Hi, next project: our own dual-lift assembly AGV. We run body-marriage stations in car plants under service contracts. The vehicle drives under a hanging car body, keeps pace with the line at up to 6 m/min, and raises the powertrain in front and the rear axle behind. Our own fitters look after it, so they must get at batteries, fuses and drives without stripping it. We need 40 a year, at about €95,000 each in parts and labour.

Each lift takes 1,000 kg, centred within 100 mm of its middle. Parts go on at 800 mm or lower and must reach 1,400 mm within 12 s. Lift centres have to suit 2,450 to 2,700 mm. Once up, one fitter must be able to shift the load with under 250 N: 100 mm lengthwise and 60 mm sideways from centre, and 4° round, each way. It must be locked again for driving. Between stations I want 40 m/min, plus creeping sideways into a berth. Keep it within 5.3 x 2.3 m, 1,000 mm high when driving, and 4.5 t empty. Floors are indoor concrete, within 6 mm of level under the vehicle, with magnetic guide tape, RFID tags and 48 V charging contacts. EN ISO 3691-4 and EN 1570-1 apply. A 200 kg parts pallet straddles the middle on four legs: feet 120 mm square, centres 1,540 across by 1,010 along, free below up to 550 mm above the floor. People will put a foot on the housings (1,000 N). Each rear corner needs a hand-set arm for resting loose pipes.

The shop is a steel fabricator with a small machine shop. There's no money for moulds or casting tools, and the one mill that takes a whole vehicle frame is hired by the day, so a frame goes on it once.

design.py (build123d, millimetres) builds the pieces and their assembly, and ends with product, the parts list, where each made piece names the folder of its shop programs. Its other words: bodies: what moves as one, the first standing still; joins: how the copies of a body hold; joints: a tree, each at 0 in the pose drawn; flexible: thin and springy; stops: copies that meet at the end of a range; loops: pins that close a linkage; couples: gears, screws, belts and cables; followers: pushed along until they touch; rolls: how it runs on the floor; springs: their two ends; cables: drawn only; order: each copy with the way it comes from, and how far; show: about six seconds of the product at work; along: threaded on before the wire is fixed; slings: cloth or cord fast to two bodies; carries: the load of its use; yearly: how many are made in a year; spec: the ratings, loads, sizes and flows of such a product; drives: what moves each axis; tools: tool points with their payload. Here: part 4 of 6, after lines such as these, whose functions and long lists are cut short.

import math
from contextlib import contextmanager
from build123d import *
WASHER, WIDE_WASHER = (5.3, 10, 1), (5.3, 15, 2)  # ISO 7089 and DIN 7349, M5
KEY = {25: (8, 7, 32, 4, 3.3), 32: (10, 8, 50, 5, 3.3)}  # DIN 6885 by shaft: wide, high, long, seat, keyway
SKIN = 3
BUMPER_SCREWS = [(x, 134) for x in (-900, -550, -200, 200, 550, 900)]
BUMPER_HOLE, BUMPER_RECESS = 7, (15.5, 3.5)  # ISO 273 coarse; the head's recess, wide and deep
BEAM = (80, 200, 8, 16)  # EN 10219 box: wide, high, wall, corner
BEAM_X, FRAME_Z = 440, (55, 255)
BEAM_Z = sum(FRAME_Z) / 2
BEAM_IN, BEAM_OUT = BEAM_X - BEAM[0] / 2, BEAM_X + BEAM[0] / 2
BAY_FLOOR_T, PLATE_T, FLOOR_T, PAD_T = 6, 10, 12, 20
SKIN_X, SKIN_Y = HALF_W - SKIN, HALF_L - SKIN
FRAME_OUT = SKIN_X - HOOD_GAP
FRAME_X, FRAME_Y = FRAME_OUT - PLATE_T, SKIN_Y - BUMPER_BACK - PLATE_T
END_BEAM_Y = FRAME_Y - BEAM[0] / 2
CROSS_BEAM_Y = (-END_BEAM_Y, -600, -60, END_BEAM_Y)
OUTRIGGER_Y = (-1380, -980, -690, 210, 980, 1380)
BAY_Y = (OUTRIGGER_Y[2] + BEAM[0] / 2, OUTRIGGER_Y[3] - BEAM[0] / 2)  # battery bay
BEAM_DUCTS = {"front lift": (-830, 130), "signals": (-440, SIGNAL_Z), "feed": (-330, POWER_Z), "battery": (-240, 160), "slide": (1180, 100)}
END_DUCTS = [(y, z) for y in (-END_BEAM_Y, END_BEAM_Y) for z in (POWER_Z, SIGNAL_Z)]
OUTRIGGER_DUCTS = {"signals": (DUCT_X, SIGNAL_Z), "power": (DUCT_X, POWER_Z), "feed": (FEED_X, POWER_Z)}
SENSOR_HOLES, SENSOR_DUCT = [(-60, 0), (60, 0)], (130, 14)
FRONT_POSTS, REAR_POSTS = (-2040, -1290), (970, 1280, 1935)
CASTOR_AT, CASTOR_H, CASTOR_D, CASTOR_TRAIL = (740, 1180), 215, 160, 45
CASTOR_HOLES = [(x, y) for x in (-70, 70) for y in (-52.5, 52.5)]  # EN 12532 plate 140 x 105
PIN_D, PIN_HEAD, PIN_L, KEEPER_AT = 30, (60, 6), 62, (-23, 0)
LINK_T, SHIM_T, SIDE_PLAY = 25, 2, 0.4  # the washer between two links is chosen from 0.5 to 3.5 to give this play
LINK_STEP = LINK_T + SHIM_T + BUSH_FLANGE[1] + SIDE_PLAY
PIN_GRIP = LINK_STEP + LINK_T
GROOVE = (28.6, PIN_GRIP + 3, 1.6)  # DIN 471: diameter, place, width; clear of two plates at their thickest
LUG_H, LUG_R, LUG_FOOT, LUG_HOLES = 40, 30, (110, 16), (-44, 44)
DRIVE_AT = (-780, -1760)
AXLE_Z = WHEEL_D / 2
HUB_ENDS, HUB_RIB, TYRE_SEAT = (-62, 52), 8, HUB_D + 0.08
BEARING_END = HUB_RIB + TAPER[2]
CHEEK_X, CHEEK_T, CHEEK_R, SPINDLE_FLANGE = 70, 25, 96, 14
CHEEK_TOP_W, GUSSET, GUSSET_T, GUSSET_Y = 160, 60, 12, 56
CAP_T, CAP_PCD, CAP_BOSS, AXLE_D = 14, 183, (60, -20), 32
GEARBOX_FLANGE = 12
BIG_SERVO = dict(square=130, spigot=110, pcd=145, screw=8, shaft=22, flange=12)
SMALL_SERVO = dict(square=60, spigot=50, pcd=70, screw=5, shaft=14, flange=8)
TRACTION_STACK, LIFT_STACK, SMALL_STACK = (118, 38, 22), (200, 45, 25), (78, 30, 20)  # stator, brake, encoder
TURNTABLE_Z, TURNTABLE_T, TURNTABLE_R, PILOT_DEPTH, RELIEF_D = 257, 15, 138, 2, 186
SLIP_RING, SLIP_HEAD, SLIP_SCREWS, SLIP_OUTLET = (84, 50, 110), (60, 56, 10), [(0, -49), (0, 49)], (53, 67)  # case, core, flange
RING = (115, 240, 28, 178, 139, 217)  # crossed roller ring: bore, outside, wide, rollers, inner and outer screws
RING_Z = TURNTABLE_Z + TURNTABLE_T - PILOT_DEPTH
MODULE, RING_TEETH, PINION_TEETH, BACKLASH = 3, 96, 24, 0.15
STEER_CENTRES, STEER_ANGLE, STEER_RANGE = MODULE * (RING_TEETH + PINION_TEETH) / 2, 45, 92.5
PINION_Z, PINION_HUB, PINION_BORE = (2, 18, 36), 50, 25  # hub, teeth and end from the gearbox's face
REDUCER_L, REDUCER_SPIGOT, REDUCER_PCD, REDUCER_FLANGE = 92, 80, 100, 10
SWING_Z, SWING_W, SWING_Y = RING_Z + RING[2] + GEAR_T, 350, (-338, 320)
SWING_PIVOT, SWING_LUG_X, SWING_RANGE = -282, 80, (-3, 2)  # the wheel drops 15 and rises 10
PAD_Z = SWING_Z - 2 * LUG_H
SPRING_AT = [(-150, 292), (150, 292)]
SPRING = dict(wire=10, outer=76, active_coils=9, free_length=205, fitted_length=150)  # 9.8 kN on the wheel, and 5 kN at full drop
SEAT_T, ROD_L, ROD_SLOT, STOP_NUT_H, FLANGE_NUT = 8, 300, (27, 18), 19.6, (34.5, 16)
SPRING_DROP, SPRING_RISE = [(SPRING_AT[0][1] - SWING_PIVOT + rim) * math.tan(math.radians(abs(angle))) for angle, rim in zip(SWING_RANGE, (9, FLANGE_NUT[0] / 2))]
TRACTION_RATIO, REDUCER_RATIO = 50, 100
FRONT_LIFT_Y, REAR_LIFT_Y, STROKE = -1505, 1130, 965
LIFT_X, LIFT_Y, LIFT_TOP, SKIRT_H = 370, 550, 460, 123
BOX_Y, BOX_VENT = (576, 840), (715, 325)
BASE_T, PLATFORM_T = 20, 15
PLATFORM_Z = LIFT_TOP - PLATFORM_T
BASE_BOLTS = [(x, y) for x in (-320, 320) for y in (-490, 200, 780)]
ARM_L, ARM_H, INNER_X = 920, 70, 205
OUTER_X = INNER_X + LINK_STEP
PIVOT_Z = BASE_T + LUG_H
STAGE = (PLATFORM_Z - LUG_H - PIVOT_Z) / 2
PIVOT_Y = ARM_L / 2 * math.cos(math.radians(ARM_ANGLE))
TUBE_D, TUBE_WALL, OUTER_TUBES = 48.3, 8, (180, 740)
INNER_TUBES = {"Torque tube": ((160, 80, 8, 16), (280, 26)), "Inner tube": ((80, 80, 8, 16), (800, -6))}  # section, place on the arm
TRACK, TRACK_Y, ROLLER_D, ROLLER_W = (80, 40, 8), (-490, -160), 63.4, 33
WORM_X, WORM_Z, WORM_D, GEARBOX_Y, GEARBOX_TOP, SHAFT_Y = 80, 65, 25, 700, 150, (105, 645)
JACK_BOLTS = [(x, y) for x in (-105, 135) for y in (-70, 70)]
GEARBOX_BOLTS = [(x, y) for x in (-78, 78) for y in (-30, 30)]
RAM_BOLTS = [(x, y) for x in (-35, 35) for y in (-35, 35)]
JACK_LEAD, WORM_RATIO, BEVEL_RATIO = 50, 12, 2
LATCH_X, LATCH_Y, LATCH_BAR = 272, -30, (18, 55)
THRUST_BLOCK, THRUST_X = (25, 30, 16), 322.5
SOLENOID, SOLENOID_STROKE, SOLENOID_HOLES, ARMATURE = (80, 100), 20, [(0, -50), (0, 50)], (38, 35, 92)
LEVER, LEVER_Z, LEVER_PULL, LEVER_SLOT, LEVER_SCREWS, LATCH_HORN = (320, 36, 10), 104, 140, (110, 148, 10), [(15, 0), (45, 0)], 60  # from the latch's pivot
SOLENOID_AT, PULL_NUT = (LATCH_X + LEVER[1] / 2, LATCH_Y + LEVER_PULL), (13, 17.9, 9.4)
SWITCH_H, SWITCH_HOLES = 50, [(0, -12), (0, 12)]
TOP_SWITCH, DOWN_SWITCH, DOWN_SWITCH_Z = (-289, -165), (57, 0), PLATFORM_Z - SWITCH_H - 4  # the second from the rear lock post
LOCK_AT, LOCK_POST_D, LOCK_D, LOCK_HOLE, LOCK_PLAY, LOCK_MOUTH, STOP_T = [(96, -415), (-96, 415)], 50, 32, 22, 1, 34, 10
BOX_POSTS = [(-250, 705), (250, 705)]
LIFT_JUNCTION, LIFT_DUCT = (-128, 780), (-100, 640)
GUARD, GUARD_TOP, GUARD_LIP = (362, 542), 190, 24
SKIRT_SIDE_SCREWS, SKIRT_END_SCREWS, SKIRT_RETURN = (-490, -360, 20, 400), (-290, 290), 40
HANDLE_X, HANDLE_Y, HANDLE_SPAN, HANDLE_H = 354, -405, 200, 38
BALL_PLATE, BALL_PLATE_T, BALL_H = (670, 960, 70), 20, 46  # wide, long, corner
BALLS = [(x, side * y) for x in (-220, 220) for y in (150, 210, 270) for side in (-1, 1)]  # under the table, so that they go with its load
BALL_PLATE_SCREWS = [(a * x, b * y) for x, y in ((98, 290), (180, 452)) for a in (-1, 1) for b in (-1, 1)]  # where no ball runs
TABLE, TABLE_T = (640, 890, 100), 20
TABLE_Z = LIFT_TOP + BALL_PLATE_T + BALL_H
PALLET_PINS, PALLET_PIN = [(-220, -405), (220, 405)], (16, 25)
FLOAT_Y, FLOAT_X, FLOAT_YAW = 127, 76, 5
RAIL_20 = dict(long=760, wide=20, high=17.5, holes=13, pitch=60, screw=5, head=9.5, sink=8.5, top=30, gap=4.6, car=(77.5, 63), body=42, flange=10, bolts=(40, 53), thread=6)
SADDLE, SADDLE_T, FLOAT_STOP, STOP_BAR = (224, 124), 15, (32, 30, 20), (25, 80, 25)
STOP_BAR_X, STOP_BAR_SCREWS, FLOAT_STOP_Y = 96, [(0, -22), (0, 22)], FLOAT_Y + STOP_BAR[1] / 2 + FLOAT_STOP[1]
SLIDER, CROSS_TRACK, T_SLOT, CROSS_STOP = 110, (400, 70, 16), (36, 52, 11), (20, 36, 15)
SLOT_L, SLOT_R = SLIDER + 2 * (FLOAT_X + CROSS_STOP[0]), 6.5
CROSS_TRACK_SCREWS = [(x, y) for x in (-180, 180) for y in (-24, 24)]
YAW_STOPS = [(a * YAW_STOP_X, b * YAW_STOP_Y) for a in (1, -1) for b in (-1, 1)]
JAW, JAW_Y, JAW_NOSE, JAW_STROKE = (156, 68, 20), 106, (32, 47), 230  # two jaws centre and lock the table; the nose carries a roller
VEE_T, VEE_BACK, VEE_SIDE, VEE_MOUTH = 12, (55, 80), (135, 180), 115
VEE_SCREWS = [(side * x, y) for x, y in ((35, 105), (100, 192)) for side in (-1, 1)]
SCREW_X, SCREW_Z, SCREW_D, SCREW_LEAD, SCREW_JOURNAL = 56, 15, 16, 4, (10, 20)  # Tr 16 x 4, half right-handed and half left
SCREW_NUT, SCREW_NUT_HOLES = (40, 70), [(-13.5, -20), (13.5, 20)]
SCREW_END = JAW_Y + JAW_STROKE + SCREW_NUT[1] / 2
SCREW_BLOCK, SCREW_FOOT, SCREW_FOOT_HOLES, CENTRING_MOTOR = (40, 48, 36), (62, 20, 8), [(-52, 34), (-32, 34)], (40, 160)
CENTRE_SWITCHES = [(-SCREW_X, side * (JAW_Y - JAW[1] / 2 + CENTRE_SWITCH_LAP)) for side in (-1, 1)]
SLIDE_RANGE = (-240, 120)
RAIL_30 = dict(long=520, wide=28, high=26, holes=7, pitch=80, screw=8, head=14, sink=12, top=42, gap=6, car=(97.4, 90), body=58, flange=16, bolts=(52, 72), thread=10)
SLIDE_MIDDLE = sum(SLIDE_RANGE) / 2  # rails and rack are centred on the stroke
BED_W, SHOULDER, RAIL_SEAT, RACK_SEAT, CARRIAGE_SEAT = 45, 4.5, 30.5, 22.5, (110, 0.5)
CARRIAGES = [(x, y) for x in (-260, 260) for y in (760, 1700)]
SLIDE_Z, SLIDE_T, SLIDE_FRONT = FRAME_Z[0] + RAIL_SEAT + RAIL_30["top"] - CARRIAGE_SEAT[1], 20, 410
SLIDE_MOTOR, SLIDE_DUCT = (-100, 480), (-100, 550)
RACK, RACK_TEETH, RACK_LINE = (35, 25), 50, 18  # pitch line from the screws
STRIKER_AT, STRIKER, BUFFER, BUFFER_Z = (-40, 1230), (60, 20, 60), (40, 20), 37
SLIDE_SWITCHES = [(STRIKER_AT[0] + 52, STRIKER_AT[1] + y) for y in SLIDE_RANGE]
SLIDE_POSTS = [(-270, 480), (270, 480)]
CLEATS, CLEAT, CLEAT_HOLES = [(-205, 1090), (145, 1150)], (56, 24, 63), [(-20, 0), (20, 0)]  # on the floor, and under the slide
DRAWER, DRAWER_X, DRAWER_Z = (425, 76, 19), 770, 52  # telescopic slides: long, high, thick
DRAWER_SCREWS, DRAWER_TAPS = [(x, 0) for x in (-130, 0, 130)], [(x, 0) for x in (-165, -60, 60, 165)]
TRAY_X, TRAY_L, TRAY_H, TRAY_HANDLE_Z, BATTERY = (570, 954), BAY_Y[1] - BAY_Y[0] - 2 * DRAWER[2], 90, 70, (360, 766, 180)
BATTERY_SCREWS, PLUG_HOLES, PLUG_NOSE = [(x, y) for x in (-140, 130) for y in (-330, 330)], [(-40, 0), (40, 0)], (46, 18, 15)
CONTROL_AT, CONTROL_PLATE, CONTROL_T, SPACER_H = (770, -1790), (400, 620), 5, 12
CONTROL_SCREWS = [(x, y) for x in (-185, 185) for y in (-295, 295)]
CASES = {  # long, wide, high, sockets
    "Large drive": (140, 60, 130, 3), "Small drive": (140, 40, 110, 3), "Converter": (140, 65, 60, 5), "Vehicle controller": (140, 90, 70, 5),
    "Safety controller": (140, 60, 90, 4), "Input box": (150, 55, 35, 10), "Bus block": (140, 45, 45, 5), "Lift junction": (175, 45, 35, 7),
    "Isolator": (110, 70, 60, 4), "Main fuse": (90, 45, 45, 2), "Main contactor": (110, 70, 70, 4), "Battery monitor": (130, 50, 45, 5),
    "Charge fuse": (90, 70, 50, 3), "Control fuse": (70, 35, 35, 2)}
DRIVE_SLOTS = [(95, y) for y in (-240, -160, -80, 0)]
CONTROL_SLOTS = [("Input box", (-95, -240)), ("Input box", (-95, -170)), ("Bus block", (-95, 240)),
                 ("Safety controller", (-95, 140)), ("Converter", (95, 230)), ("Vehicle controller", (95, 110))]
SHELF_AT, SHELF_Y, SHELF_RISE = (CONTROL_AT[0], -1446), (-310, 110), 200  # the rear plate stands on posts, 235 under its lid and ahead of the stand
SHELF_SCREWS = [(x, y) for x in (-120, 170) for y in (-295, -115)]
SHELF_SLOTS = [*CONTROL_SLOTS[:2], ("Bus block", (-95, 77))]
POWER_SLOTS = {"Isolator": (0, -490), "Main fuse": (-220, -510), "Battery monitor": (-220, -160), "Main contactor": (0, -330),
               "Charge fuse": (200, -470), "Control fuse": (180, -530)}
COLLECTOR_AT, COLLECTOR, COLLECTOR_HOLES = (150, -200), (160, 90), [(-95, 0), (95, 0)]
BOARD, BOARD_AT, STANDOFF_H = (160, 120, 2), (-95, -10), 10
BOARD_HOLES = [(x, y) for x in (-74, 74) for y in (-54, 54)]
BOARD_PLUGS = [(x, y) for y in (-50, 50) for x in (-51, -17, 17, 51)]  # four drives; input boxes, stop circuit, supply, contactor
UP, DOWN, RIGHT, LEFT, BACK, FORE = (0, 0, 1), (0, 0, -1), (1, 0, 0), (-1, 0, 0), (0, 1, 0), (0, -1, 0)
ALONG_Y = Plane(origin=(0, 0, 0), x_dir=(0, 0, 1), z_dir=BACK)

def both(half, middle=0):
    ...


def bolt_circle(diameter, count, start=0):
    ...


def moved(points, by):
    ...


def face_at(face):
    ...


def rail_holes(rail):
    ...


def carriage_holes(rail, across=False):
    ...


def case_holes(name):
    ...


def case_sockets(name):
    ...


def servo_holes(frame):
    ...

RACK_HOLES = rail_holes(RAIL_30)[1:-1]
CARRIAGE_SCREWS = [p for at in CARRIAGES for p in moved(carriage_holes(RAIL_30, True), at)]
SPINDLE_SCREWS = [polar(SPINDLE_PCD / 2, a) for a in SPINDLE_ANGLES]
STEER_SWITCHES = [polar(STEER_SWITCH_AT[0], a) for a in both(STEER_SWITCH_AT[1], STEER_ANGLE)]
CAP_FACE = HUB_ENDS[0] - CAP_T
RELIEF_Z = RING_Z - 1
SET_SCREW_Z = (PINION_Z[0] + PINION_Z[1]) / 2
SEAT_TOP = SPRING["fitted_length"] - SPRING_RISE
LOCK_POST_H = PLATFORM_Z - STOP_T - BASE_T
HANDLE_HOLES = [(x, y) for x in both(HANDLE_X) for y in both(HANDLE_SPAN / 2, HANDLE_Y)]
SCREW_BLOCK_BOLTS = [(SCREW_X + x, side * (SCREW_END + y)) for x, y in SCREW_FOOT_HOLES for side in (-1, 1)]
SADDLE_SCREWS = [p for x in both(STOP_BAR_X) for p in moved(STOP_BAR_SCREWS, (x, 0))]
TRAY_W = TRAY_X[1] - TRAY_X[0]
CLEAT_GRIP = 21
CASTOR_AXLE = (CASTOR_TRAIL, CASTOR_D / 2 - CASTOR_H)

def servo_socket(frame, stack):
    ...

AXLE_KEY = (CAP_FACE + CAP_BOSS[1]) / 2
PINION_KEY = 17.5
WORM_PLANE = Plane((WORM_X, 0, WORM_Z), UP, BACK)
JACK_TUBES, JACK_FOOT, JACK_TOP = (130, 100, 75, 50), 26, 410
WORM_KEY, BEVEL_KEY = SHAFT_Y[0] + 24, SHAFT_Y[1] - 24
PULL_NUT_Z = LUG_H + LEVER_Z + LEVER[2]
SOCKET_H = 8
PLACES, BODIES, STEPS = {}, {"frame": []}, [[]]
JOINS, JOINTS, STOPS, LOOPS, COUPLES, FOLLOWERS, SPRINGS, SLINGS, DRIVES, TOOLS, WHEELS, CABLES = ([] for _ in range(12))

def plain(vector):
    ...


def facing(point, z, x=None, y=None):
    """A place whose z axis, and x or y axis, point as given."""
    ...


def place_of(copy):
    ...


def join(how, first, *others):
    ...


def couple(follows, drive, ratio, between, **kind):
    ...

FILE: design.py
class Site:
    """A frame of reference on one body: what is put there is listed with its place, its body and its step."""

    def __init__(self, at=Pos(), body="frame"):
        self.at, self.body = at, body

    def __mul__(self, place):
        return Site(self.at * place, self.body)

    def on(self, other):
        return Site(self.at, other.body)

    def point(self, point):
        return plain((self.at * Pos(Vector(point))).position)

    def way(self, way):
        return [round(v, 6) + 0.0 for v in (self.at * Pos(Vector(way))).position - self.at.position]

    def via(self, *points):
        return [(self.body, Vector(self.point(p))) for p in points]

    def copy(self, piece, place=Pos()):
        PLACES.setdefault(piece, []).append(self.at * place)
        BODIES.setdefault(self.body, []).append(f"{piece}-{len(PLACES[piece])}")
        return BODIES[self.body][-1]

    def step(self, copies, way=UP, travel=600):
        STEPS[-1].append({"put": list(copies), "from": self.way(way), "travel": travel} if STEPS[-1] else {"put": list(copies)})
        return copies

    def put(self, piece, place=Pos(), way=UP, travel=600):
        return self.step([self.copy(piece, place)], way, travel)[0]

    def row(self, piece, points, face, travel=None, **more):
        """Copies standing on a face, each put in along its own axis."""
        here = self * face_at(face).location
        put = here.step([here.copy(piece, Pos(x, y)) for x, y in points], UP, travel or int(piece.rpartition("x")[2]) + 2)
        STEPS[-1][-1].update(more)
        return put

    @contextmanager
    def group(self, name, way=UP, travel=600, path=None):
        STEPS.append([])
        yield
        steps = STEPS.pop()
        first = not STEPS[-1]
        STEPS[-1].append({"group": name, "steps": steps})
        entry = {"path": [self.way(move) for move in path]} if path else {"from": self.way(way), "travel": travel}
        STEPS[-1].append({"put": ["@" + name], **({} if first else entry)})

    def joint(self, name, kind, at=(0, 0, 0), axis=UP, **more):
        """A joint on this body; the body that it moves takes its name."""
        JOINTS.append({"name": name, "type": kind, "on": self.body, "moves": name, "at": self.point(at), "axis": self.way(axis), **more})
        return Site(self.at, name)


def under(z):
    """The underside at a height; its points are (y, x)."""
    return Plane((0, 0, z), BACK, DOWN)


def swapped(points):
    return [p[::-1] for p in points]


def side_face(side, x):
    """The outer face of a side; side_points() gives its points from (y, z)."""
    return Plane((side * x, 0, 0), (0, side, 0), (side, 0, 0))


def side_points(side, points):
    return [(side * y, z) for y, z in points]


FRAME = Site()
ENDS = {"front": FRAME, "rear": FRAME * Rot(0, 0, 180)}
BAY_RISE = {"front": 0, "rear": SHELF_RISE}
TURNED = {1: Rot(0, 0, 0), -1: Rot(0, 0, 180)}
LENGTHWISE = Rot(0, 0, 90)
RACK_AT = (SLIDE_MOTOR[0] - MODULE * PINION_TEETH / 2, SLIDE_MOTOR[1] + SLIDE_MIDDLE)
BUFFER_Y = [STRIKER_AT[1] + end + math.copysign(STRIKER[1] + BUFFER[1], end) for end in SLIDE_RANGE]
WIRED = {}


def weld_frame():
    beams, outriggers = {-1: FRAME.put("Main beam", Pos(-BEAM_X, 0, BEAM_Z) * LENGTHWISE)}, {}
    crosses = FRAME.step([FRAME.copy("Cross beam", Pos(0, y, BEAM_Z) * TURNED[1 if y < 0 else -1]) for y in CROSS_BEAM_Y])
    beams[1] = FRAME.put("Main beam", Pos(BEAM_X, 0, BEAM_Z) * LENGTHWISE, RIGHT)
    for side, beam in beams.items():
        for y in (*OUTRIGGER_Y, side * END_BEAM_Y):
            outriggers[side, y] = FRAME.copy("Outrigger", Pos(side * BEAM_OUT, y, BEAM_Z) * TURNED[side])
        join("weld", beam, *crosses, *FRAME.step([o for (s, _), o in outriggers.items() if s == side]))
    for piece in ("Front floor", "Rear floor"):
        floor = FRAME.put(piece, Pos(0, 0, FRAME_Z[0] - FLOOR_T), DOWN, 30)
        join("weld", floor, *beams.values())
    for x, y in CARRIAGES:
        join("weld", floor, FRAME.put("Rail bed", Pos(x, y + SLIDE_MIDDLE, FRAME_Z[0]) * LENGTHWISE))
    join("weld", floor, FRAME.put("Rack bed", Pos(RACK_AT[0] - RACK_LINE, RACK_AT[1], FRAME_Z[0]) * LENGTHWISE))
    join("weld", floor, *FRAME.row("Buffer block", [(STRIKER_AT[0], y) for y in BUFFER_Y], FRAME_Z[0], 300))
    for side, beam in beams.items():
        for end in (-1, 1):
            pad = FRAME.put("Castor pad", Pos(side * CASTOR_AT[0], end * CASTOR_AT[1], CASTOR_H))
            join("weld", pad, *[outriggers[side, end * y] for y in OUTRIGGER_Y[4:]])
        for piece, ys in (("Front post", FRONT_POSTS), ("Rear post", REAR_POSTS)):
            join("weld", beam, *FRAME.row(piece, [(side * BEAM_X, y) for y in ys], FRAME_Z[1], 300))
    for side, end, cross in zip((-1, 1), ENDS.values(), crosses[::3]):
        pads = end * Pos(*DRIVE_AT, PAD_Z - PAD_T)
        join("weld", pads.put("Hinge pad", Pos(0, SWING_PIVOT)), outriggers[side, side * END_BEAM_Y])
        WIRED[side, "pad"] = pads.put("Spring pad", Pos(0, SPRING_AT[0][1]))
        join("weld", WIRED[side, "pad"], outriggers[side, side * OUTRIGGER_Y[5]])
        floor = end.put("Bay floor", Pos(*CONTROL_AT, FRAME_Z[0] - BAY_FLOOR_T), DOWN, 30)
        join("weld", floor, beams[-side], outriggers[-side, side * OUTRIGGER_Y[5]])
        if end is ENDS["rear"]:
            join("weld", floor, *end.row("Shelf post", moved(SHELF_SCREWS, SHELF_AT), FRAME_Z[0], 300))
        WIRED[side, "end plate"] = end.put("End plate", Plane.XZ.offset(FRAME_Y).location, FORE)
        join("weld", WIRED[side, "end plate"], cross, outriggers[side, side * END_BEAM_Y], *beams.values())
    for side in beams:
        for piece, end in (("Front side plate", -1), ("Rear side plate", 1)):
            plate = FRAME.put(piece, Plane.YZ.offset(FRAME_X if side > 0 else -FRAME_OUT).location, (side, 0, 0))
            join("weld", plate, WIRED[end, "end plate"], *[o for (s, y), o in outriggers.items() if s == side and y * end > 0])
    return beams, crosses, outriggers


def fit_grommets(beams, crosses, outriggers):
    """Lines each duct that is used. Those that the end beams and outriggers close in are deburred before welding instead."""
    def line(beam, site, points, walls=(-1, 1)):
        for wall in walls:
            join("press", beam, *site.row("Duct grommet", side_points(wall, points), side_face(wall, BEAM[0] / 2), 12))

    for side, lift, counts in ((-1, "slide", {3: 2, 4: 3, 5: 3}), (1, "front lift", {0: 3, 1: 3, 2: 2, 3: 1})):
        line(beams[side], FRAME * Pos(side * BEAM_X, 0), [BEAM_DUCTS[name] for name in (lift, "signals", "feed")])
        line(beams[side], FRAME * Pos(side * BEAM_X, 0), [BEAM_DUCTS["battery"]], [-side])
        line(beams[side], FRAME * Pos(side * BEAM_X, 0), [(y, z) for y, z in END_DUCTS if y * side < 0], [side])
        ducts = [(-side * x, z) for x, z in OUTRIGGER_DUCTS.values()]
        for k, count in counts.items():
            line(outriggers[side, OUTRIGGER_Y[k]], FRAME * Pos(0, OUTRIGGER_Y[k]) * LENGTHWISE, ducts[:count])
        line(outriggers[side, side * END_BEAM_Y], FRAME * Pos(0, side * END_BEAM_Y) * LENGTHWISE, ducts[::2], [-side])
    line(crosses[2], FRAME * Pos(0, CROSS_BEAM_Y[2]) * LENGTHWISE, [(0, BEAM_Z)])
    for site, cross in zip(ENDS.values(), crosses[::3]):
        beam = site * Pos(0, -END_BEAM_Y)
        join("press", cross, *beam.row("Grommet", [SENSOR_DUCT], FRAME_Z[1], 12), *beam.row("Grommet", swapped([SENSOR_DUCT]), under(FRAME_Z[0]), 12))


def bush(site, point, way, seat):
    """The bush of a pivot whose pin enters at point, along way."""
    back = -Vector(way)
    join("press", site.put("Flanged bush", facing(Vector(point) - back * LINK_STEP, back), back, 30), seat)


def circlip(site, axle):
    join("snap", site.put("Circlip", Pos(0, 0, GROOVE[1] + 0.05), UP, 8), axle)


def pin(site, point, way, seat, piece="Pivot pin", clip=True, path=None, washer_from=BACK, clocked=RIGHT):
    """A washer between the links, the pin, the screw that keeps it in its seat, and a circlip in case that is lost."""
    here = Site(facing(site.point(point), site.way(way), Site(place_of(seat)).way(clocked)), site.body)
    site.step([here.copy("Support washer", Pos(0, 0, LINK_T + 0.1))], washer_from, 60)
    copy = here.put(piece, Pos(), DOWN, PIN_L + 1)
    if path:
        STEPS[-1][-1] = {"put": [copy], "path": [site.way(move) for move in (Vector(way) * (-PIN_L - 1), *path)]}
    here.row("Button screw M6x16", swapped([KEEPER_AT]), under(-PIN_HEAD[1]))
    if clip:
        circlip(here, copy)
    return here, copy


def bush_lug(site, point, way, up=UP):
    seat = site.put("Bush lug", facing(Vector(point) + Vector(way) * (PIN_GRIP - LINK_T / 2), -Vector(way), y=up), up)
    bush(site, point, way, seat)
    return seat


def lug_screws(seat, body):
    Site(place_of(seat), body).row("Cap screw M10x30", [(0, x) for x in LUG_HOLES], ALONG_Y.offset(LUG_FOOT[1] - LUG_H))


def key(site, shaft, middle, seat):
    join("press", site.put(f"Key {KEY[shaft][0]}", facing((shaft / 2 - KEY[shaft][3], 0, middle), RIGHT, UP), RIGHT, 20), seat)


def servo(site, spin, kind, frame, stack, hub, screw):
    """A braked servo motor on its gearbox; site lies on its flange."""
    parts = [site.copy(f"{kind} stator"), site.on(spin).copy(f"{kind} rotor"),
             site.copy(f"{kind} brake", Pos(0, 0, stack[0])), site.copy(f"{kind} encoder", Pos(0, 0, stack[0] + stack[1]))]
    site.step(parts, UP, 60)
    join("clamp", hub, parts[1])
    site.row(screw, servo_holes(frame), frame["flange"])
    WIRED[spin.body] = site * facing(servo_socket(frame, stack), BACK)
    return parts[:2]


def pinion_drive(site, name, phase):
    """Gearbox, motor and pinion of a steering or of the slide; site lies on the gearbox's face."""
    slow, fast = site.joint(f"{name} pinion", "hinge") * Rot(0, 0, phase), site.joint(f"{name} rotor", "hinge")
    flange = facing((0, 0, -REDUCER_L), DOWN, RIGHT)
    with site.group(f"{name} gearbox", UP, 300):
        _, shaft, hub = site.step([site.copy("Reducer"), slow.copy("Reducer output"), fast.copy("Reducer input", flange * Pos(0, 0, -6))])
        key(slow, PINION_BORE, PINION_KEY, shaft)
    site.row("Cap screw M6x20", bolt_circle(REDUCER_PCD, 4, 45), 0)
    motor = servo(site * flange, fast, "Small", SMALL_SERVO, SMALL_STACK, hub, "Cap screw M5x16")
    pinion = slow.put("Pinion", Pos(), UP, 80)
    slow.put("Set screw", facing((PINION_BORE / 2 - KEY[PINION_BORE][3] + KEY[PINION_BORE][1] + 8, 0, SET_SCREW_Z), RIGHT), RIGHT, 12)
    couple(fast.body, slow.body, REDUCER_RATIO, [hub, shaft], unit=True)
    return pinion, motor


def fit_wheel(end, steer):
    wheel = steer.joint(f"{end} traction", "hinge", (0, 0, AXLE_Z), RIGHT)
    rotor = steer.joint(f"{end} traction rotor", "hinge", (CHEEK_X, 0, AXLE_Z), RIGHT)
    fixed = steer * facing((0, 0, AXLE_Z), RIGHT, BACK)
    turning = fixed.on(wheel)
    hub = turning.put("Wheel hub")
    tyre = turning.put("Tyre", Pos(), DOWN, 120)
    join("press", tyre, hub)
    seats = {way: facing(Vector(way) * HUB_RIB, way) for way in (UP, DOWN)}
    for way, seat in seats.items():
        join("press", turning.put("Taper cup", seat, way, 70), hub)
    fixed.put("Taper cone", seats[UP], UP, 70)
    join("press", turning.put("Lip seal", Pos(0, 0, BEARING_END + 1), UP, 30), hub)
    fixed.put("Wheel spindle", Pos(), UP, 130)  # greased, it slides through the inner cone
    fixed.put("Taper cone", seats[DOWN], DOWN, 70)
    fixed.put("Lock nut", facing((0, 0, -BEARING_END), DOWN), DOWN, 40)
    with steer.group(f"{end} wheel carrier", RIGHT, 300):
        plate = steer.put("Turntable", Pos(0, 0, TURNTABLE_Z) * Rot(0, 0, STEER_ANGLE))
        cheek = fixed.put("Wheel cheek", Pos(0, 0, CHEEK_X), FORE)
        join("weld", plate, cheek)
        for y in both(GUSSET_Y):
            join("weld", steer.put("Wheel gusset", Pos(CHEEK_X + CHEEK_T, y, TURNTABLE_Z) * Plane.XZ.location, RIGHT, 200), plate, cheek)
    fixed.row("Cap screw M10x35", SPINDLE_SCREWS, CHEEK_X + CHEEK_T)
    flange = Pos(0, 0, CHEEK_X + CHEEK_T + GEARBOX_FLANGE)
    with fixed.group(f"{end} wheel gearbox", UP, 200):
        _, shaft, sun = fixed.step([fixed.copy("Wheel gearbox"), turning.copy("Wheel gearbox output"), fixed.on(rotor).copy("Wheel gearbox input", flange * Pos(0, 0, -5))])
        key(turning, AXLE_D, AXLE_KEY, shaft)
    motor = servo(fixed * flange, rotor, "Traction", BIG_SERVO, TRACTION_STACK, sun, "Cap screw M8x40")
    turning.put("Drive cap", Pos(), DOWN, 60)
    turning.row("Cap screw M8x25", swapped(bolt_circle(CAP_PCD, 6)), under(CAP_FACE))
    couple(rotor.body, wheel.body, TRACTION_RATIO, [sun, shaft], unit=True)
    DRIVES.append({"joint": wheel.body, "by": motor, "rated": 215, "peak": 430, "speed": 360, "brake": True})  # 4.77 N m x 50 x 0.9
    WHEELS.append([wheel.body, tyre])


def fit_drive_unit(end, side):
    fixed = ENDS[end] * Pos(*DRIVE_AT)
    swing = fixed.joint(f"{end} suspension", "hinge", (0, SWING_PIVOT, SWING_Z - LUG_H), RIGHT, range=SWING_RANGE, holds_by="load")
    steer = swing.joint(f"{end} steering", "hinge", (0, 0, RING_Z), range=both(STEER_RANGE))
    pivots = [((s * SWING_LUG_X, SWING_PIVOT, SWING_Z - LUG_H), (s, 0, 0)) for s in (-1, 1)]
    for point, way in pivots:
        lug_screws(bush_lug(fixed, point, way), fixed.body)
    with fixed.group(f"{end} drive unit"):
        fit_wheel(end, steer)
        face = steer * Rot(0, 0, STEER_ANGLE) * Pos(STEER_CENTRES, 0, TURNTABLE_Z + TURNTABLE_T + REDUCER_FLANGE)
        pinion, motor = pinion_drive(face, f"{end} steering", 180 / PINION_TEETH)
        steer.step([steer.copy("Slip ring rotor"), swing.copy("Slip ring case")])
        steer.row("Cap screw M5x10", SLIP_SCREWS, RELIEF_Z + 4)
        steer.step([steer.copy("Slewing outer ring", Pos(0, 0, RING_Z)), swing.copy("Slewing inner ring", Pos(0, 0, RING_Z))])
        steer.row("Cap screw M8x30", bolt_circle(RING[5], 12), RING_Z + RING[2] - 8.6)
        gear = swing.put("Ring gear", Pos(0, 0, RING_Z + RING[2]))
        with fixed.group(f"{end} swing plate"):
            swing.put("Swing plate", Pos(0, 0, SWING_Z))
            lugs = [swing.put("Pin lug", facing(Vector(point) + Vector(way) * LINK_T / 2, -Vector(way), y=DOWN), DOWN, 30) for point, way in pivots]
            for seat in lugs:
                lug_screws(seat, swing.body)
            swing.row("Steering switch", STEER_SWITCHES, SWING_Z + PAD_T, 30)
            swing.row("Spring rod", SPRING_AT, SWING_Z + PAD_T, ROD_L + 10)
            swing.row("Nut M16", swapped(SPRING_AT), under(SWING_Z), ROD_L)
            low = swing.row("Stop nut", swapped(SPRING_AT), under(PAD_Z + SPRING_DROP + STOP_NUT_H), ROD_L)
        swing.row("Cap screw M8x60", bolt_circle(RING[4], 12, 15), SWING_Z + PAD_T)
    for (point, way), seat in zip(pivots, lugs):
        pin(swing, point, way, seat, path=[(0, 95, 0), (0, 0, -300)])
    foot = PAD_Z - PAD_T - SPRING["fitted_length"]
    high = swing.row("Flange nut", swapped(SPRING_AT), under(foot + SEAT_TOP), 180)
    swing.step([swing.copy("Stop sleeve", Pos(x, y, foot + 10)) for x, y in SPRING_AT], DOWN, 180)
    for x, y in SPRING_AT:
        coil = swing.put("Wheel spring", Pos(x, y, foot), DOWN, 200)
        SPRINGS.append({"copy": coil, "from": [swing.body, swing.point((x, y, foot))], "to": [fixed.body, fixed.point((x, y, PAD_Z - PAD_T))]})
        swing.put("Spring seat", Pos(x, y, foot), DOWN, 50)
    swing.row("Stop nut", swapped(SPRING_AT), under(foot - SEAT_T), 45)
    STOPS.extend({"joint": swing.body, "at": at, "between": [nuts[0], WIRED[side, "pad"]]} for at, nuts in zip(SWING_RANGE, (low, high)))
    couple(f"{end} steering pinion", steer.body, RING_TEETH / PINION_TEETH, [pinion, gear], planet=True)
    DRIVES.append({"joint": steer.body, "by": motor, "rated": 430, "peak": 760, "speed": 45, "brake": True})  # 1.27 N m x 400 x 0.85
    WIRED[end, "drive"] = swing, steer


def fit_castors():
    for end, y in zip(ENDS, both(CASTOR_AT[1])):
        for side, x in zip(("left", "right"), both(CASTOR_AT[0])):
            plate = FRAME * Pos(x, y, CASTOR_H)
            fork = plate.joint(f"{end} {side} castor swivel", "hinge")
            wheel = fork.joint(f"{end} {side} castor wheel", "hinge", (0, *CASTOR_AXLE), RIGHT)
            parts = plate.step([plate.copy("Castor plate"), fork.copy("Castor fork"), wheel.copy("Castor wheels", facing((0, *CASTOR_AXLE), RIGHT))], DOWN, 200)
            for way in (-1, 1):  # the screws go in beside the wheels and over them; the fork is swivelled aside for the key
                screws = plate.row("Cap screw M12x25", swapped([p for p in CASTOR_HOLES if p[0] * way > 0]), under(-10))
                STEPS[-1][-1] = {"put": screws, "path": [plate.way(move) for move in ((0, 0, -27), (way * 45, 0, 0), (0, 0, -CASTOR_H))]}
            WHEELS.append([wheel.body, parts[2]])


def fit_rail(site, kind, rail, screw, riders, shove):
    """riders: the body of each carriage, by its place. The carriages are shoved aside for the screws that lie under them."""
    _, *cars = site.step([site.copy(f"{kind} rail"), *[site.on(body).copy(f"{kind} carriage", Pos(at, 0)) for at, body in riders.items()]])
    covered, seat = [p for p in rail_holes(rail) if any(abs(p[0] - at) < (rail["car"][0] + rail["head"]) / 2 for at in riders)], rail["high"] - rail["sink"]
    site.row(screw, [p for p in rail_holes(rail) if p not in covered], seat)
    site.row(screw, covered, seat, aside={car: site.way((shove, 0, 0)) for car in cars})


def fit_cable_clamp(site):
    site.put("Cable clamp")
    site.row("Cap screw M6x30", CLEAT_HOLES, CLEAT_GRIP, 80)

def fit_slide():
    slide = FRAME.joint("rear slide", "slide", (0, REAR_LIFT_Y, SLIDE_Z), BACK, range=SLIDE_RANGE)
    for x, y in CARRIAGES:
        fit_rail(FRAME * Pos(x, y + SLIDE_MIDDLE, FRAME_Z[0] + RAIL_SEAT) * LENGTHWISE, "Slide", RAIL_30, "Cap screw M8x30", {-SLIDE_MIDDLE: slide}, SLIDE_RANGE[1])
    toothed = FRAME * Pos(*RACK_AT, FRAME_Z[0] + RACK_SEAT) * Rot(0, 0, -90)
    rack = toothed.put("Rack")
    toothed.row("Cap screw M8x35", moved(RACK_HOLES, (0, -RACK_LINE)), RACK[1])
    buffers = [FRAME.put("Rubber buffer", facing((STRIKER_AT[0], y + way[1] * STRIKER[1] / 2, FRAME_Z[0] + BUFFER_Z), way), way, 30) for y, way in zip(BUFFER_Y, (BACK, FORE))]
    FRAME.row("End switch", SLIDE_SWITCHES, FRAME_Z[0], 600)
    FRAME.row("Cap screw M4x40", [p for at in SLIDE_SWITCHES for p in moved(SWITCH_HOLES, at)], FRAME_Z[0] + 32)
    fit_cable_clamp(FRAME * Pos(*CLEATS[0], FRAME_Z[0]))
    with slide.group("slide plate"):
        plate = slide.put("Slide plate", Pos(0, 0, SLIDE_Z))
        striker = slide.put("Buffer block", facing((*STRIKER_AT, SLIDE_Z), DOWN, RIGHT), DOWN)
        join("weld", plate, striker, *slide.row("Slide post", SLIDE_POSTS, SLIDE_Z + SLIDE_T, 30))
        fit_cable_clamp(slide * facing((*CLEATS[1], SLIDE_Z), DOWN, RIGHT))
        phase = math.degrees(math.remainder(SLIDE_MOTOR[1] - RACK_AT[1], math.pi * MODULE) / (MODULE * PINION_TEETH / 2))
        pinion, motor = pinion_drive(slide * facing((*SLIDE_MOTOR, SLIDE_Z - REDUCER_FLANGE), DOWN, RIGHT), "slide", -phase)
    slide.row("Cap screw M10x35", CARRIAGE_SCREWS, SLIDE_Z + SLIDE_T)
    STOPS.extend({"joint": slide.body, "at": at, "between": [striker, buffer]} for at, buffer in zip(SLIDE_RANGE, buffers))
    couple("slide pinion", slide.body, -math.degrees(2 / (MODULE * PINION_TEETH)), [pinion, rack])
    DRIVES.append({"joint": slide.body, "by": motor, "rated": 3000, "peak": 5300, "speed": 50, "brake": True})  # 1.27 N m x 100 x 0.85 on 36 mm
    return slide


def track(site, x, z, way):
    """A roller's channel, its open side looking along way."""
    return site.copy("Roller track", facing((x - way * (ROLLER_W + TRACK[2] + 1), sum(TRACK_Y) / 2, z), (way, 0, 0), BACK))


def fit_lift_base(end, base):
    with base.group(f"{end} lift base"):
        plate = base.put("Lift base")
        join("weld", plate, *base.step([track(base, side * (INNER_X + LINK_T), PIVOT_Z, side) for side in (-1, 1)]))
        posts = base.row("Lock post", LOCK_AT, BASE_T, 100)
        join("weld", plate, *posts, *base.row("Box post", BOX_POSTS, BASE_T, 100))
        join("weld", plate, base.put("Thrust block", Pos(THRUST_X, LATCH_Y - (LUG_FOOT[0] + THRUST_BLOCK[1]) / 2, BASE_T)))
        join("weld", posts[1], base.put("Switch bracket", Pos(*LOCK_AT[1], DOWN_SWITCH_Z - PLATE_T)))
        for side in (-1, 1):
            join("weld", plate, base.put("Guard side", TURNED[side] * Pos(-GUARD[0], 0, BASE_T)), base.put("Guard end", TURNED[side] * Pos(0, -GUARD[1], BASE_T) * LENGTHWISE))
    base.row("Cap screw M12x35", BASE_BOLTS, BASE_T)
    rubbers = base.row("Down stop", LOCK_AT, BASE_T + LOCK_POST_H, 100)
    for rubber, seat in zip(rubbers, posts):
        join("glue", rubber, seat)
    return rubbers[0]


def fit_jack(end, base, lift):
    """Three ball screws of one lead run in each other. The worm wheel is the first nut and the ram can't turn, so the lift rises one lead a turn;
    the two stages between them turn at two thirds and one third of the wheel's speed."""
    middle, outer = [base.joint(f"{end} jack {name} stage", "screw", (0, 0, JACK_TOP), pitch=leads * JACK_LEAD) for name, leads in (("middle", -2), ("outer", -0.5))]
    wheel = base.joint(f"{end} jack wheel", "hinge", (0, 0, WORM_Z))
    line = base.joint(f"{end} line shaft", "hinge", (WORM_X, 0, WORM_Z), BACK) * WORM_PLANE.location
    rotor = base.joint(f"{end} lift rotor", "hinge", (WORM_X, GEARBOX_Y, GEARBOX_TOP))
    with base.group(f"{end} jack", path=[(0, -150, 0), (0, 0, 600)]):
        jack = base.step([base.copy("Jack housing"), lift.copy("Jack ram"), middle.copy("Jack middle stage"), outer.copy("Jack outer stage"), wheel.copy("Jack wheel"),
                          line.copy("Jack worm"), line.on(base).copy("Jack brake"), lift.copy("Jack head")])
        key(line, WORM_D, WORM_KEY, jack[5])
        shaft = line.put("Line shaft", Pos(), UP, 50)
    base.row("Cap screw M12x30", JACK_BOLTS, BASE_T + 14)
    box, flange = base * Pos(WORM_X, GEARBOX_Y), Pos(0, 0, GEARBOX_TOP)
    with base.group(f"{end} bevel gearbox", path=[(0, 50, 0), (0, 0, 600)]):
        _, crown, hub = box.step([box.copy("Bevel gearbox"), line.copy("Bevel gearbox output"), box.on(rotor).copy("Bevel gearbox input", flange * Pos(0, 0, -5))])
        key(line, WORM_D, BEVEL_KEY, crown)
    join("clamp", shaft, jack[5], crown)
    box.row("Cap screw M10x25", GEARBOX_BOLTS, BASE_T + 10)
    motor = servo(box * flange * LENGTHWISE, rotor, "Lift", BIG_SERVO, LIFT_STACK, hub, "Cap screw M8x25")
    chain = (lift, middle, outer, wheel, line)
    for k, ratio in enumerate((-360 / (3 * JACK_LEAD), 2, 3 / 2, WORM_RATIO)):
        couple(chain[k + 1].body, chain[k].body, ratio, [jack[k + 2], jack[k + 1]], unit=True)
    couple(rotor.body, line.body, BEVEL_RATIO, [hub, crown], unit=True)
    DRIVES.append({"joint": lift.body, "by": motor, "rated": 17000, "peak": 34000, "speed": 102, "brake": True})  # 9.55 N m x 24 x 0.6 on 50 mm a turn


def scissor_point(x, way, level):
    return (x, way * PIVOT_Y, PIVOT_Z + level * STAGE)


def scissor_frame(site, x, start, finish, tubes, bushes=()):
    """Two arms, welded to their cross tubes in a fixture and then bored in line."""
    left, right = ("Left inner arm", "Inner arm") if x == INNER_X else ("Outer arm", "Outer arm")
    along = (Vector(scissor_point(0, *finish)) - Vector(scissor_point(0, *start))).normalized()
    places = {side: facing(scissor_point(side * x, *start), (-side, 0, 0), along) for side in (-1, 1)}
    middle = facing(scissor_point(0, *start), Vector(LEFT).cross(along), LEFT)
    with site.group(site.body):
        arms = {-1: site.put(left, places[-1])}
        ties = site.step([site.copy(piece, middle * Pos(0, *at)) for piece, at in tubes.items()], RIGHT, 30)
        arms[1] = site.put(right, places[1], RIGHT, 30)
        for side, arm in arms.items():
            join("weld", arm, *ties)
            for at in bushes:
                bush(site, scissor_point(side * INNER_X, *at), (side, 0, 0), arm)
    return arms


def roller(site, name, point, way, travel):
    wheel = site.joint(name, "hinge", point, RIGHT)
    with wheel.group(name, (math.copysign(1, point[0]), 0, 0), travel):
        bush(wheel, point, way, wheel.put("Scissor roller", facing(Vector(point) + Vector(way) * LINK_STEP, -Vector(way))))
    return wheel


def fit_scissors(end, base, lift):
    a = base.joint(f"{end} lower inner arms", "hinge", scissor_point(0, 1, 0), RIGHT)
    b = a.joint(f"{end} lower outer arms", "hinge", scissor_point(0, 0, 0.5), RIGHT)
    c = a.joint(f"{end} upper outer arms", "hinge", scissor_point(0, -1, 1), RIGHT)
    d = b.joint(f"{end} upper inner arms", "hinge", scissor_point(0, 1, 1), RIGHT)
    sides, outside = {-1: "left", 1: "right"}, OUTER_X + LINK_T
    boxes = {piece: at for piece, (_, at) in INNER_TUBES.items()}
    for side, name in sides.items():
        lug_screws(bush_lug(base, scissor_point(side * INNER_X, 1, 0), (side, 0, 0)), base.body)
        lower = roller(b, f"{end} lower {name} roller", scissor_point(side * outside, -1, 0), (-side, 0, 0), 40)
    low_inner = scissor_frame(a, INNER_X, (1, 0), (-1, 1), boxes)
    low_outer = scissor_frame(b, OUTER_X, (1, 1), (-1, 0), {"Outer tube": (OUTER_TUBES[0], 0)}, [(1, 1), (0, 0.5)])
    for side in sides:
        pin(b, scissor_point(side * outside, -1, 0), (-side, 0, 0), low_outer[side], "Catch pin" if side > 0 else "Pivot pin", False,
            [(0, 0, 80), (-side * GUARD_LIP, 0, 0), (0, 0, 600)])
    top_inner = scissor_frame(d, INNER_X, (1, 1), (-1, 2), boxes)
    top_outer = scissor_frame(c, OUTER_X, (-1, 1), (1, 2), {"Outer tube": (OUTER_TUBES[1], 0)}, [(-1, 1), (0, 1.5)])
    for side, name in sides.items():
        for site, arms, spots in ((a, low_inner, ((1, 0), (0, 0.5), (-1, 1))), (d, top_inner, ((1, 1), (0, 1.5), (-1, 2)))):
            for at in spots:
                pin(site, scissor_point(side * INNER_X, *at), (side, 0, 0), arms[side], clip=at[1] < 2, washer_from=UP, clocked=LEFT if at[0] < 0 else RIGHT)
        upper = roller(d, f"{end} upper {name} roller", scissor_point(side * INNER_X, -1, 2), (side, 0, 0), 40)
    for first, second, at, slot in ((c, d, (0, 1.5), False), (lift, c, (1, 2), False), (base, lower, (-1, 0), True), (lift, upper, (-1, 2), True)):
        LOOPS.append({"between": [first.body, second.body], "at": base.point(scissor_point(0, *at)), "axis": RIGHT, **({"type": "slot", "along": BACK} if slot else {})})
    WIRED[end, "scissors"] = a, c
    return c, top_outer


def fit_solenoid(end, base):
    """It stands partly under the arms: it goes in before them, and is changed with the lift up."""
    coil = base * Pos(*SOLENOID_AT, BASE_T)
    release = coil.joint(f"{end} latch release", "slide", (0, 0, ARMATURE[2]), DOWN, range=(0, SOLENOID_STROKE))
    parts = coil.step([coil.copy("Solenoid"), release.copy("Solenoid plunger")])
    coil.row("Cap screw M5x10", SOLENOID_HOLES, 4)
    DRIVES.append({"joint": release.body, "by": parts, "rated": 50, "peak": 60, "speed": 100})
    return release


def fit_latch(end, base, release):
    """Without current the latch drops behind the catch pin and props the empty platform for service. Against a fall under load, the jack has its own brake.
    The lift is lowered only while the solenoid's end switch shows the latch lifted."""
    point = (LATCH_X, LATCH_Y, PIVOT_Z)
    latch = base.joint(f"{end} latch", "hinge", point, LEFT, range=(0, 12))
    with base.group(latch.body, path=[(0, 0, 20), (0, -18, 0), (0, 0, 600)]):
        seat = bush_lug(base, point, RIGHT)
        bar = latch.put("Safety latch", facing(point, RIGHT, BACK), LEFT, 30)
        here, axle = pin(latch, point, RIGHT, bar, clip=False)
        here.put("Support washer", Pos(0, 0, GROOVE[1] - SHIM_T), UP, 10)
        circlip(here, axle)
    lug_screws(seat, base.body)
    horn = latch * Pos(point) * Pos(LINK_T / 2, 0, LEVER_Z) * LENGTHWISE
    lever = horn.put("Latch lever")
    horn.row("Cap screw M6x20", LEVER_SCREWS, LEVER[2])
    nut = release.put("Pull nut", Pos(0, 0, PULL_NUT_Z), UP, 20)
    FOLLOWERS.append({"joint": latch.body, "between": [lever, nut], "toward": -1})
    for switch in (base * Pos(*TOP_SWITCH, BASE_T), base * Pos(*LOCK_AT[1]) * Pos(*DOWN_SWITCH, DOWN_SWITCH_Z)):
        switch.put("End switch")
        switch.row("Cap screw M4x40", SWITCH_HOLES, 32)
    WIRED[end, "Lift junction"] = fit_case(base * Pos(*LIFT_JUNCTION, BASE_T), "Lift junction")


def fit_case(site, name):
    """Screws a cased unit down, and gives its sockets."""
    site.put(name)
    site.row("Cap screw M5x10", case_holes(name), 4)
    return [site * Pos(x, y, CASES[name][2] + SOCKET_H) for x, y in case_sockets(name)]


def fit_platform(end, base, lift, arms, seats):
    pivots = {side: (scissor_point(side * (OUTER_X + LINK_T), 1, 2), (-side, 0, 0)) for side in (-1, 1)}
    with lift.group(f"{end} platform", path=[(0, 75, 0), (0, 0, 400)]):
        plate = lift.put("Platform", Pos(0, 0, PLATFORM_Z))
        join("weld", plate, *lift.step([track(lift, side * OUTER_X, PLATFORM_Z - LUG_H, -side) for side in pivots], DOWN))
        for point, way in pivots.values():
            lug_screws(bush_lug(lift, point, way, DOWN), lift.body)
        lift.row("Grab handle", [(x, HANDLE_Y) for x in both(HANDLE_X)], LIFT_TOP, 30)
        lift.row("Sunk screw M6x25", swapped(HANDLE_HOLES), under(PLATFORM_Z))
    for side, (point, way) in pivots.items():
        pin(arms, point, way, seats[side])
    lift.row("Sunk screw M10x30", RAM_BOLTS, LIFT_TOP)
    bellows = base.copy("Bellows", Pos(0, 0, GUARD_TOP))
    STEPS[-1].append({"put": [bellows], "in_place": "opened"})  # it is wrapped round and zipped shut
    join("glue", bellows, plate, *[f"Guard side-{len(PLACES['Guard side']) - k}" for k in (0, 1)])  # self-adhesive hook-and-loop tape
    SLINGS.append([bellows, base.body, lift.body])
    for side, piece in ((-1, "Left skirt"), (1, "Right skirt")):
        screws = side_points(side, [(y, LIFT_TOP - PLATFORM_T / 2) for y in SKIRT_SIDE_SCREWS[2:]])
        lift.put(piece, Pos(side * LIFT_X, 0, LIFT_TOP), UP, 300)
        lift.row("Button screw M6x12", screws, side_face(side, LIFT_X))
        face = lift * TURNED[side]
        face.row("End skirt", [(0, LIFT_TOP)], Plane.XZ.offset(LIFT_Y - SKIN), 30)
        face.row("Button screw M6x12", [(x, LIFT_TOP - PLATFORM_T / 2) for x in SKIRT_END_SCREWS], Plane.XZ.offset(LIFT_Y))
    return plate


def off_the_pins(end):
    return {f"{end} latch release": SOLENOID_STROKE, f"{end} lift": 150}


def fit_centring(end, lift, along):
    """A self-locking screw draws two jaws together along the table's rail. Their rollers run into the table's vees, which centres, squares and locks it.
    A laden table asks 640 N for all three at once, at a friction of 0.02, and up to 1,049 on a slope; a stop puts 1.4 kN on a roller."""
    deck, top = lift * Pos(0, 0, LIFT_TOP), RAIL_20["top"]
    line = deck * Pos(SCREW_X, 0)
    jaws = {1: deck.joint(f"{end} table release", "slide", (0, JAW_Y, 0), BACK, range=(0, JAW_STROKE), after=off_the_pins(end)),
            -1: deck.joint(f"{end} second jaw", "slide", (0, -JAW_Y, 0), FORE)}
    turning = line.joint(f"{end} centring screw", "hinge", (0, SCREW_END, SCREW_Z), BACK)
    fit_rail(deck * LENGTHWISE, "Float", RAIL_20, "Cap screw M5x16", {0: along, **{side * JAW_Y: jaw for side, jaw in jaws.items()}}, RAIL_20["pitch"])
    motor, screw, *nuts, _ = line.step([line.copy("Centring motor", Pos(0, SCREW_END)), turning.copy("Centring screw"),
                                        *[line.on(jaw).copy("Centring nut", Pos(0, side * JAW_Y)) for side, jaw in jaws.items()], line.copy("Centring bearing", Pos(0, -SCREW_END))])
    deck.row("Cap screw M6x20", SCREW_BLOCK_BOLTS, SCREW_FOOT[2])
    deck.row("Centre switch", CENTRE_SWITCHES, 0, 100)
    rollers = []
    for side, jaw in jaws.items():
        here = jaw * Pos(0, side * JAW_Y, top) * TURNED[side]
        here.put("Centring jaw")
        here.row("Sunk screw M6x30", carriage_holes(RAIL_20, True) + moved(SCREW_NUT_HOLES, (side * SCREW_X, 0)), JAW[2])
        stud = here * Pos(0, JAW_NOSE[1], JAW[2])
        rollers += stud.step([stud.copy("Roller stud"), stud.joint(f"{end} centring roller {len(rollers) + 1}", "hinge").copy("Centring roller")], UP, 30)[1:]
    couple(turning.body, jaws[1].body, -360 / SCREW_LEAD, [screw, nuts[0]], unit=True)
    couple(jaws[-1].body, turning.body, -SCREW_LEAD / 360, [nuts[1], screw], unit=True)
    STOPS.append({"joint": jaws[1].body, "at": JAW_STROKE, "between": [nuts[0], motor]})
    DRIVES.append({"joint": jaws[1].body, "by": [motor, screw], "rated": 1400, "peak": 1400, "speed": 10})  # 0.15 N m x 20 x 0.85 x 0.35 on 4 mm a turn, held to the rated current
    return jaws[1], rollers[0]


def fit_table(end, base, lift):
    """The table floats on its balls once it has risen off the lock pins and its jaws have opened; its load's centre lies within 100 of its own.
    The jaws shut again as it is lowered, and it goes onto the pins only while both centre switches see them shut."""
    free = {"after": {**off_the_pins(end), f"{end} table release": JAW_STROKE}, "holds_by": "hand"}
    top, deck_z = LIFT_TOP + RAIL_20["top"] + SADDLE_T, LIFT_TOP + BALL_PLATE_T
    along = lift.joint(f"{end} table along", "slide", (0, 0, LIFT_TOP), BACK, range=both(FLOAT_Y), **free)
    yaw = along.joint(f"{end} table yaw", "hinge", (0, 0, top), range=both(FLOAT_YAW), **free)
    table = yaw.joint(f"{end} table across", "slide", (0, 0, top), RIGHT, range=both(FLOAT_X), **free)
    base.row("Lock pin", LOCK_AT, BASE_T + LOCK_POST_H, 200)
    jaw, jaw_roller = fit_centring(end, lift, along)
    plate = lift.put("Ball plate", Pos(0, 0, LIFT_TOP))
    lift.row("Sunk screw M10x35", BALL_PLATE_SCREWS, deck_z)
    pads = lift.step([lift.copy("Float stop", Pos(x, -side * FLOAT_STOP_Y, LIFT_TOP) * TURNED[side]) for x in both(STOP_BAR_X) for side in (1, -1)])
    join("glue", plate, *pads)
    with along.group(f"{end} saddle"):
        saddle = along.put("Saddle", Pos(0, 0, top - SADDLE_T))
        pins, buffers = along.row("Yaw pin", YAW_STOPS, top - SADDLE_T, 30), along.row("Yaw buffer", YAW_STOPS, top, 30)
        for dowel, buffer in zip(pins, buffers):
            join("press", dowel, saddle, buffer)
        bars = along.step([along.copy("Stop bar", Pos(x, 0, top - SADDLE_T)) for x in both(STOP_BAR_X)], DOWN, 30)
        along.row("Sunk screw M8x35", SADDLE_SCREWS, top)
    along.row("Sunk screw M6x25", carriage_holes(RAIL_20, True), top)
    with table.group(f"{end} cross track"):
        slot = table.put("Cross track", Pos(0, 0, TABLE_Z))
        rubbers = table.step([table.copy("Cross stop", TURNED[side] * Pos(SLOT_L / 2, 0, TABLE_Z - CROSS_TRACK[2])) for side in (1, -1)])
        join("glue", slot, *rubbers)
    slider = yaw.put("Slider", Pos(0, 0, top))
    along.put("King pin", Pos(0, 0, top))
    with table.group(f"{end} table"):
        plate, vees = table.put("Table", Pos(0, 0, TABLE_Z)), []
        table.row("Pallet pin", PALLET_PINS, TABLE_Z + TABLE_T, 20)
        table.row("Ball unit", swapped(BALLS), under(TABLE_Z), 20)
        for side in (1, -1):
            below = table * TURNED[side] * facing((0, 0, TABLE_Z), DOWN, LEFT)
            vees.append(below.put("Centring vee"))
            below.row("Sunk screw M8x20", VEE_SCREWS, VEE_T)
    table.row("Sunk screw M8x35", CROSS_TRACK_SCREWS, TABLE_Z + TABLE_T)
    STOPS.append({"joint": jaw.body, "at": 0, "between": [jaw_roller, vees[0]]})
    STOPS.extend({"joint": along.body, "at": at, "between": [bars[0], pad]} for at, pad in zip(both(FLOAT_Y), pads))
    STOPS.extend({"joint": yaw.body, "at": at, "between": [slot, buffer]} for at, buffer in zip(both(FLOAT_YAW), buffers))
    STOPS.extend({"joint": table.body, "at": at, "between": [rubber, slider]} for at, rubber in zip(both(FLOAT_X), rubbers))
    TOOLS.append({"on": plate, "at": lift.point((0, 0, TABLE_Z + TABLE_T)), "payload_kg": 1000})


def fit_lift(end, base):
    lift = base.joint(f"{end} lift", "slide", (0, 0, PLATFORM_Z), range=(0, STROKE), after={f"{end} latch release": SOLENOID_STROKE})
    rubber = fit_lift_base(end, base)
    fit_jack(end, base, lift)
    release = fit_solenoid(end, base)
    arms, seats = fit_scissors(end, base, lift)
    fit_latch(end, base, release)
    platform = fit_platform(end, base, lift, arms, seats)
    STOPS.append({"joint": lift.body, "at": 0, "between": [platform, rubber]})
    with base.group(f"{end} motor box"):
        cover = base.put("Motor box", Pos(0, sum(BOX_Y) / 2))
        for y, way in ((BOX_Y[0] + SKIN, FORE), (BOX_Y[1], BACK)):
            join("weld", cover, base.put("Motor box wall", Plane.XZ.offset(-y).location, way, 30))
    base.row("Button screw M6x12", BOX_POSTS, LIFT_TOP)
    fit_table(end, base, lift)
    WIRED[end, "lift"] = base, lift


def fit_controls(end):
    site, front = ENDS[end], end == "front"
    bay = site * Pos(*(CONTROL_AT if front else SHELF_AT), FRAME_Z[0] + SPACER_H + CONTROL_T + BAY_RISE[end])
    if front:
        bay.row("Spacer", CONTROL_SCREWS, -SPACER_H - CONTROL_T, 600)
    with bay.group(f"{end} control plate"):
        bay.put("Control plate" if front else "Control shelf", Pos(0, 0, -CONTROL_T))
        sizes = ["Large", "Large", "Small"] + ["Small"] * (end == "rear")  # traction, lift, steering, slide
        WIRED[end, "drives"] = [fit_case(bay * Pos(*at), f"{size} drive") for size, at in zip(sizes, DRIVE_SLOTS)]
        WIRED[end, "units"] = [fit_case(bay * Pos(*at), name) for name, at in (CONTROL_SLOTS if front else SHELF_SLOTS)]
        board = bay * Pos(*BOARD_AT)
        board.row("Standoff", BOARD_HOLES, 0, 200)
        board.put("Brake board", Pos(0, 0, STANDOFF_H))
        board.row("Cap screw M3x6", BOARD_HOLES, STANDOFF_H + BOARD[2])
        WIRED[end, "board"] = [board * Pos(x, y, STANDOFF_H + BOARD[2]) for x, y in BOARD_PLUGS]
    bay.row(*(("Cap screw M6x25", CONTROL_SCREWS) if front else ("Cap screw M6x16", SHELF_SCREWS)), 0)
    beam = site * Pos(0, -END_BEAM_Y)
    beam.put("Safety scanner", Pos(0, 0, FRAME_Z[1]))
    beam.row("Button screw M6x12", SENSOR_HOLES, FRAME_Z[1] + 4)
    fit_floor_sensor(beam, "Tape sensor")
    site.put("Bumper", Pos(0, -SKIN_Y), FORE)
    site.row("Flanged screw M6x10", BUMPER_SCREWS, Plane.XZ.offset(SKIN_Y - BUMPER_RECESS[1]), 20)


def fit_floor_sensor(site, piece):
    site.put(piece, facing((0, 0, FRAME_Z[0]), DOWN, RIGHT), DOWN, 25)
    site.row("Cap screw M6x20", swapped(SENSOR_HOLES), under(FRAME_Z[0] - 12))


def fit_battery(tray, name):
    """With the panel and the middle edge off, the tray runs out 450 on two telescopic slides, which also lead it back onto its plug."""
    walls = [tray * facing((DRAWER_X - sum(TRAY_X) / 2, way * (TRAY_L / 2 + DRAWER[2]), DRAWER_Z), (0, -way, 0), RIGHT) for way in (-1, 1)]
    handle = tray * facing((TRAY_W / 2, 0, TRAY_HANDLE_Z), RIGHT, y=BACK)
    for wall in walls:
        wall.step([wall.copy("Drawer outer rail"), wall.copy("Drawer middle rail")], RIGHT)
        wall.row("Button screw M6x12", DRAWER_SCREWS, 2.5, 30)
    with tray.group(f"{name} battery", RIGHT):
        tray.put("Battery tray")
        handle.put("Grab handle")
        handle.row("Button screw M6x12", [(y, 0) for y in both(HANDLE_SPAN / 2)], under(-SKIN))
        for wall in walls:
            wall.put("Drawer inner rail", Pos(), DOWN)
            wall.row("Button screw M6x12", DRAWER_TAPS, DRAWER[2] + SKIN)
        tray.put("Battery", travel=200)
        tray.row("Button screw M8x12", swapped(BATTERY_SCREWS), under(0))


def fit_supply():
    fit_floor_sensor(FRAME * Pos(0, CROSS_BEAM_Y[2]), "Tag reader")
    for name, at in POWER_SLOTS.items():
        WIRED[name] = fit_case(FRAME * Pos(*at, FRAME_Z[0]), name)
    FRAME.put("Charging collector", Pos(*COLLECTOR_AT, FRAME_Z[0]))
    FRAME.row("Cap screw M8x16", moved(COLLECTOR_HOLES, COLLECTOR_AT), FRAME_Z[0] + 6)
    for side, name in ((-1, "left"), (1, "right")):
        plug = FRAME * side_face(side, BEAM_OUT).location * Pos(*side_points(side, [BEAM_DUCTS["battery"]])[0])
        plug.put("Battery plug")
        plug.row("Cap screw M6x16", PLUG_HOLES, 8)
        tray = FRAME * Pos(side * sum(TRAY_X) / 2, sum(BAY_Y) / 2, FRAME_Z[0]) * TURNED[side]
        fit_battery(tray, name)


def setting_screws(screw, points, face):
    FRAME.row("Wide washer", points, face, 20)
    FRAME.row(screw, points, face + WIDE_WASHER[2])
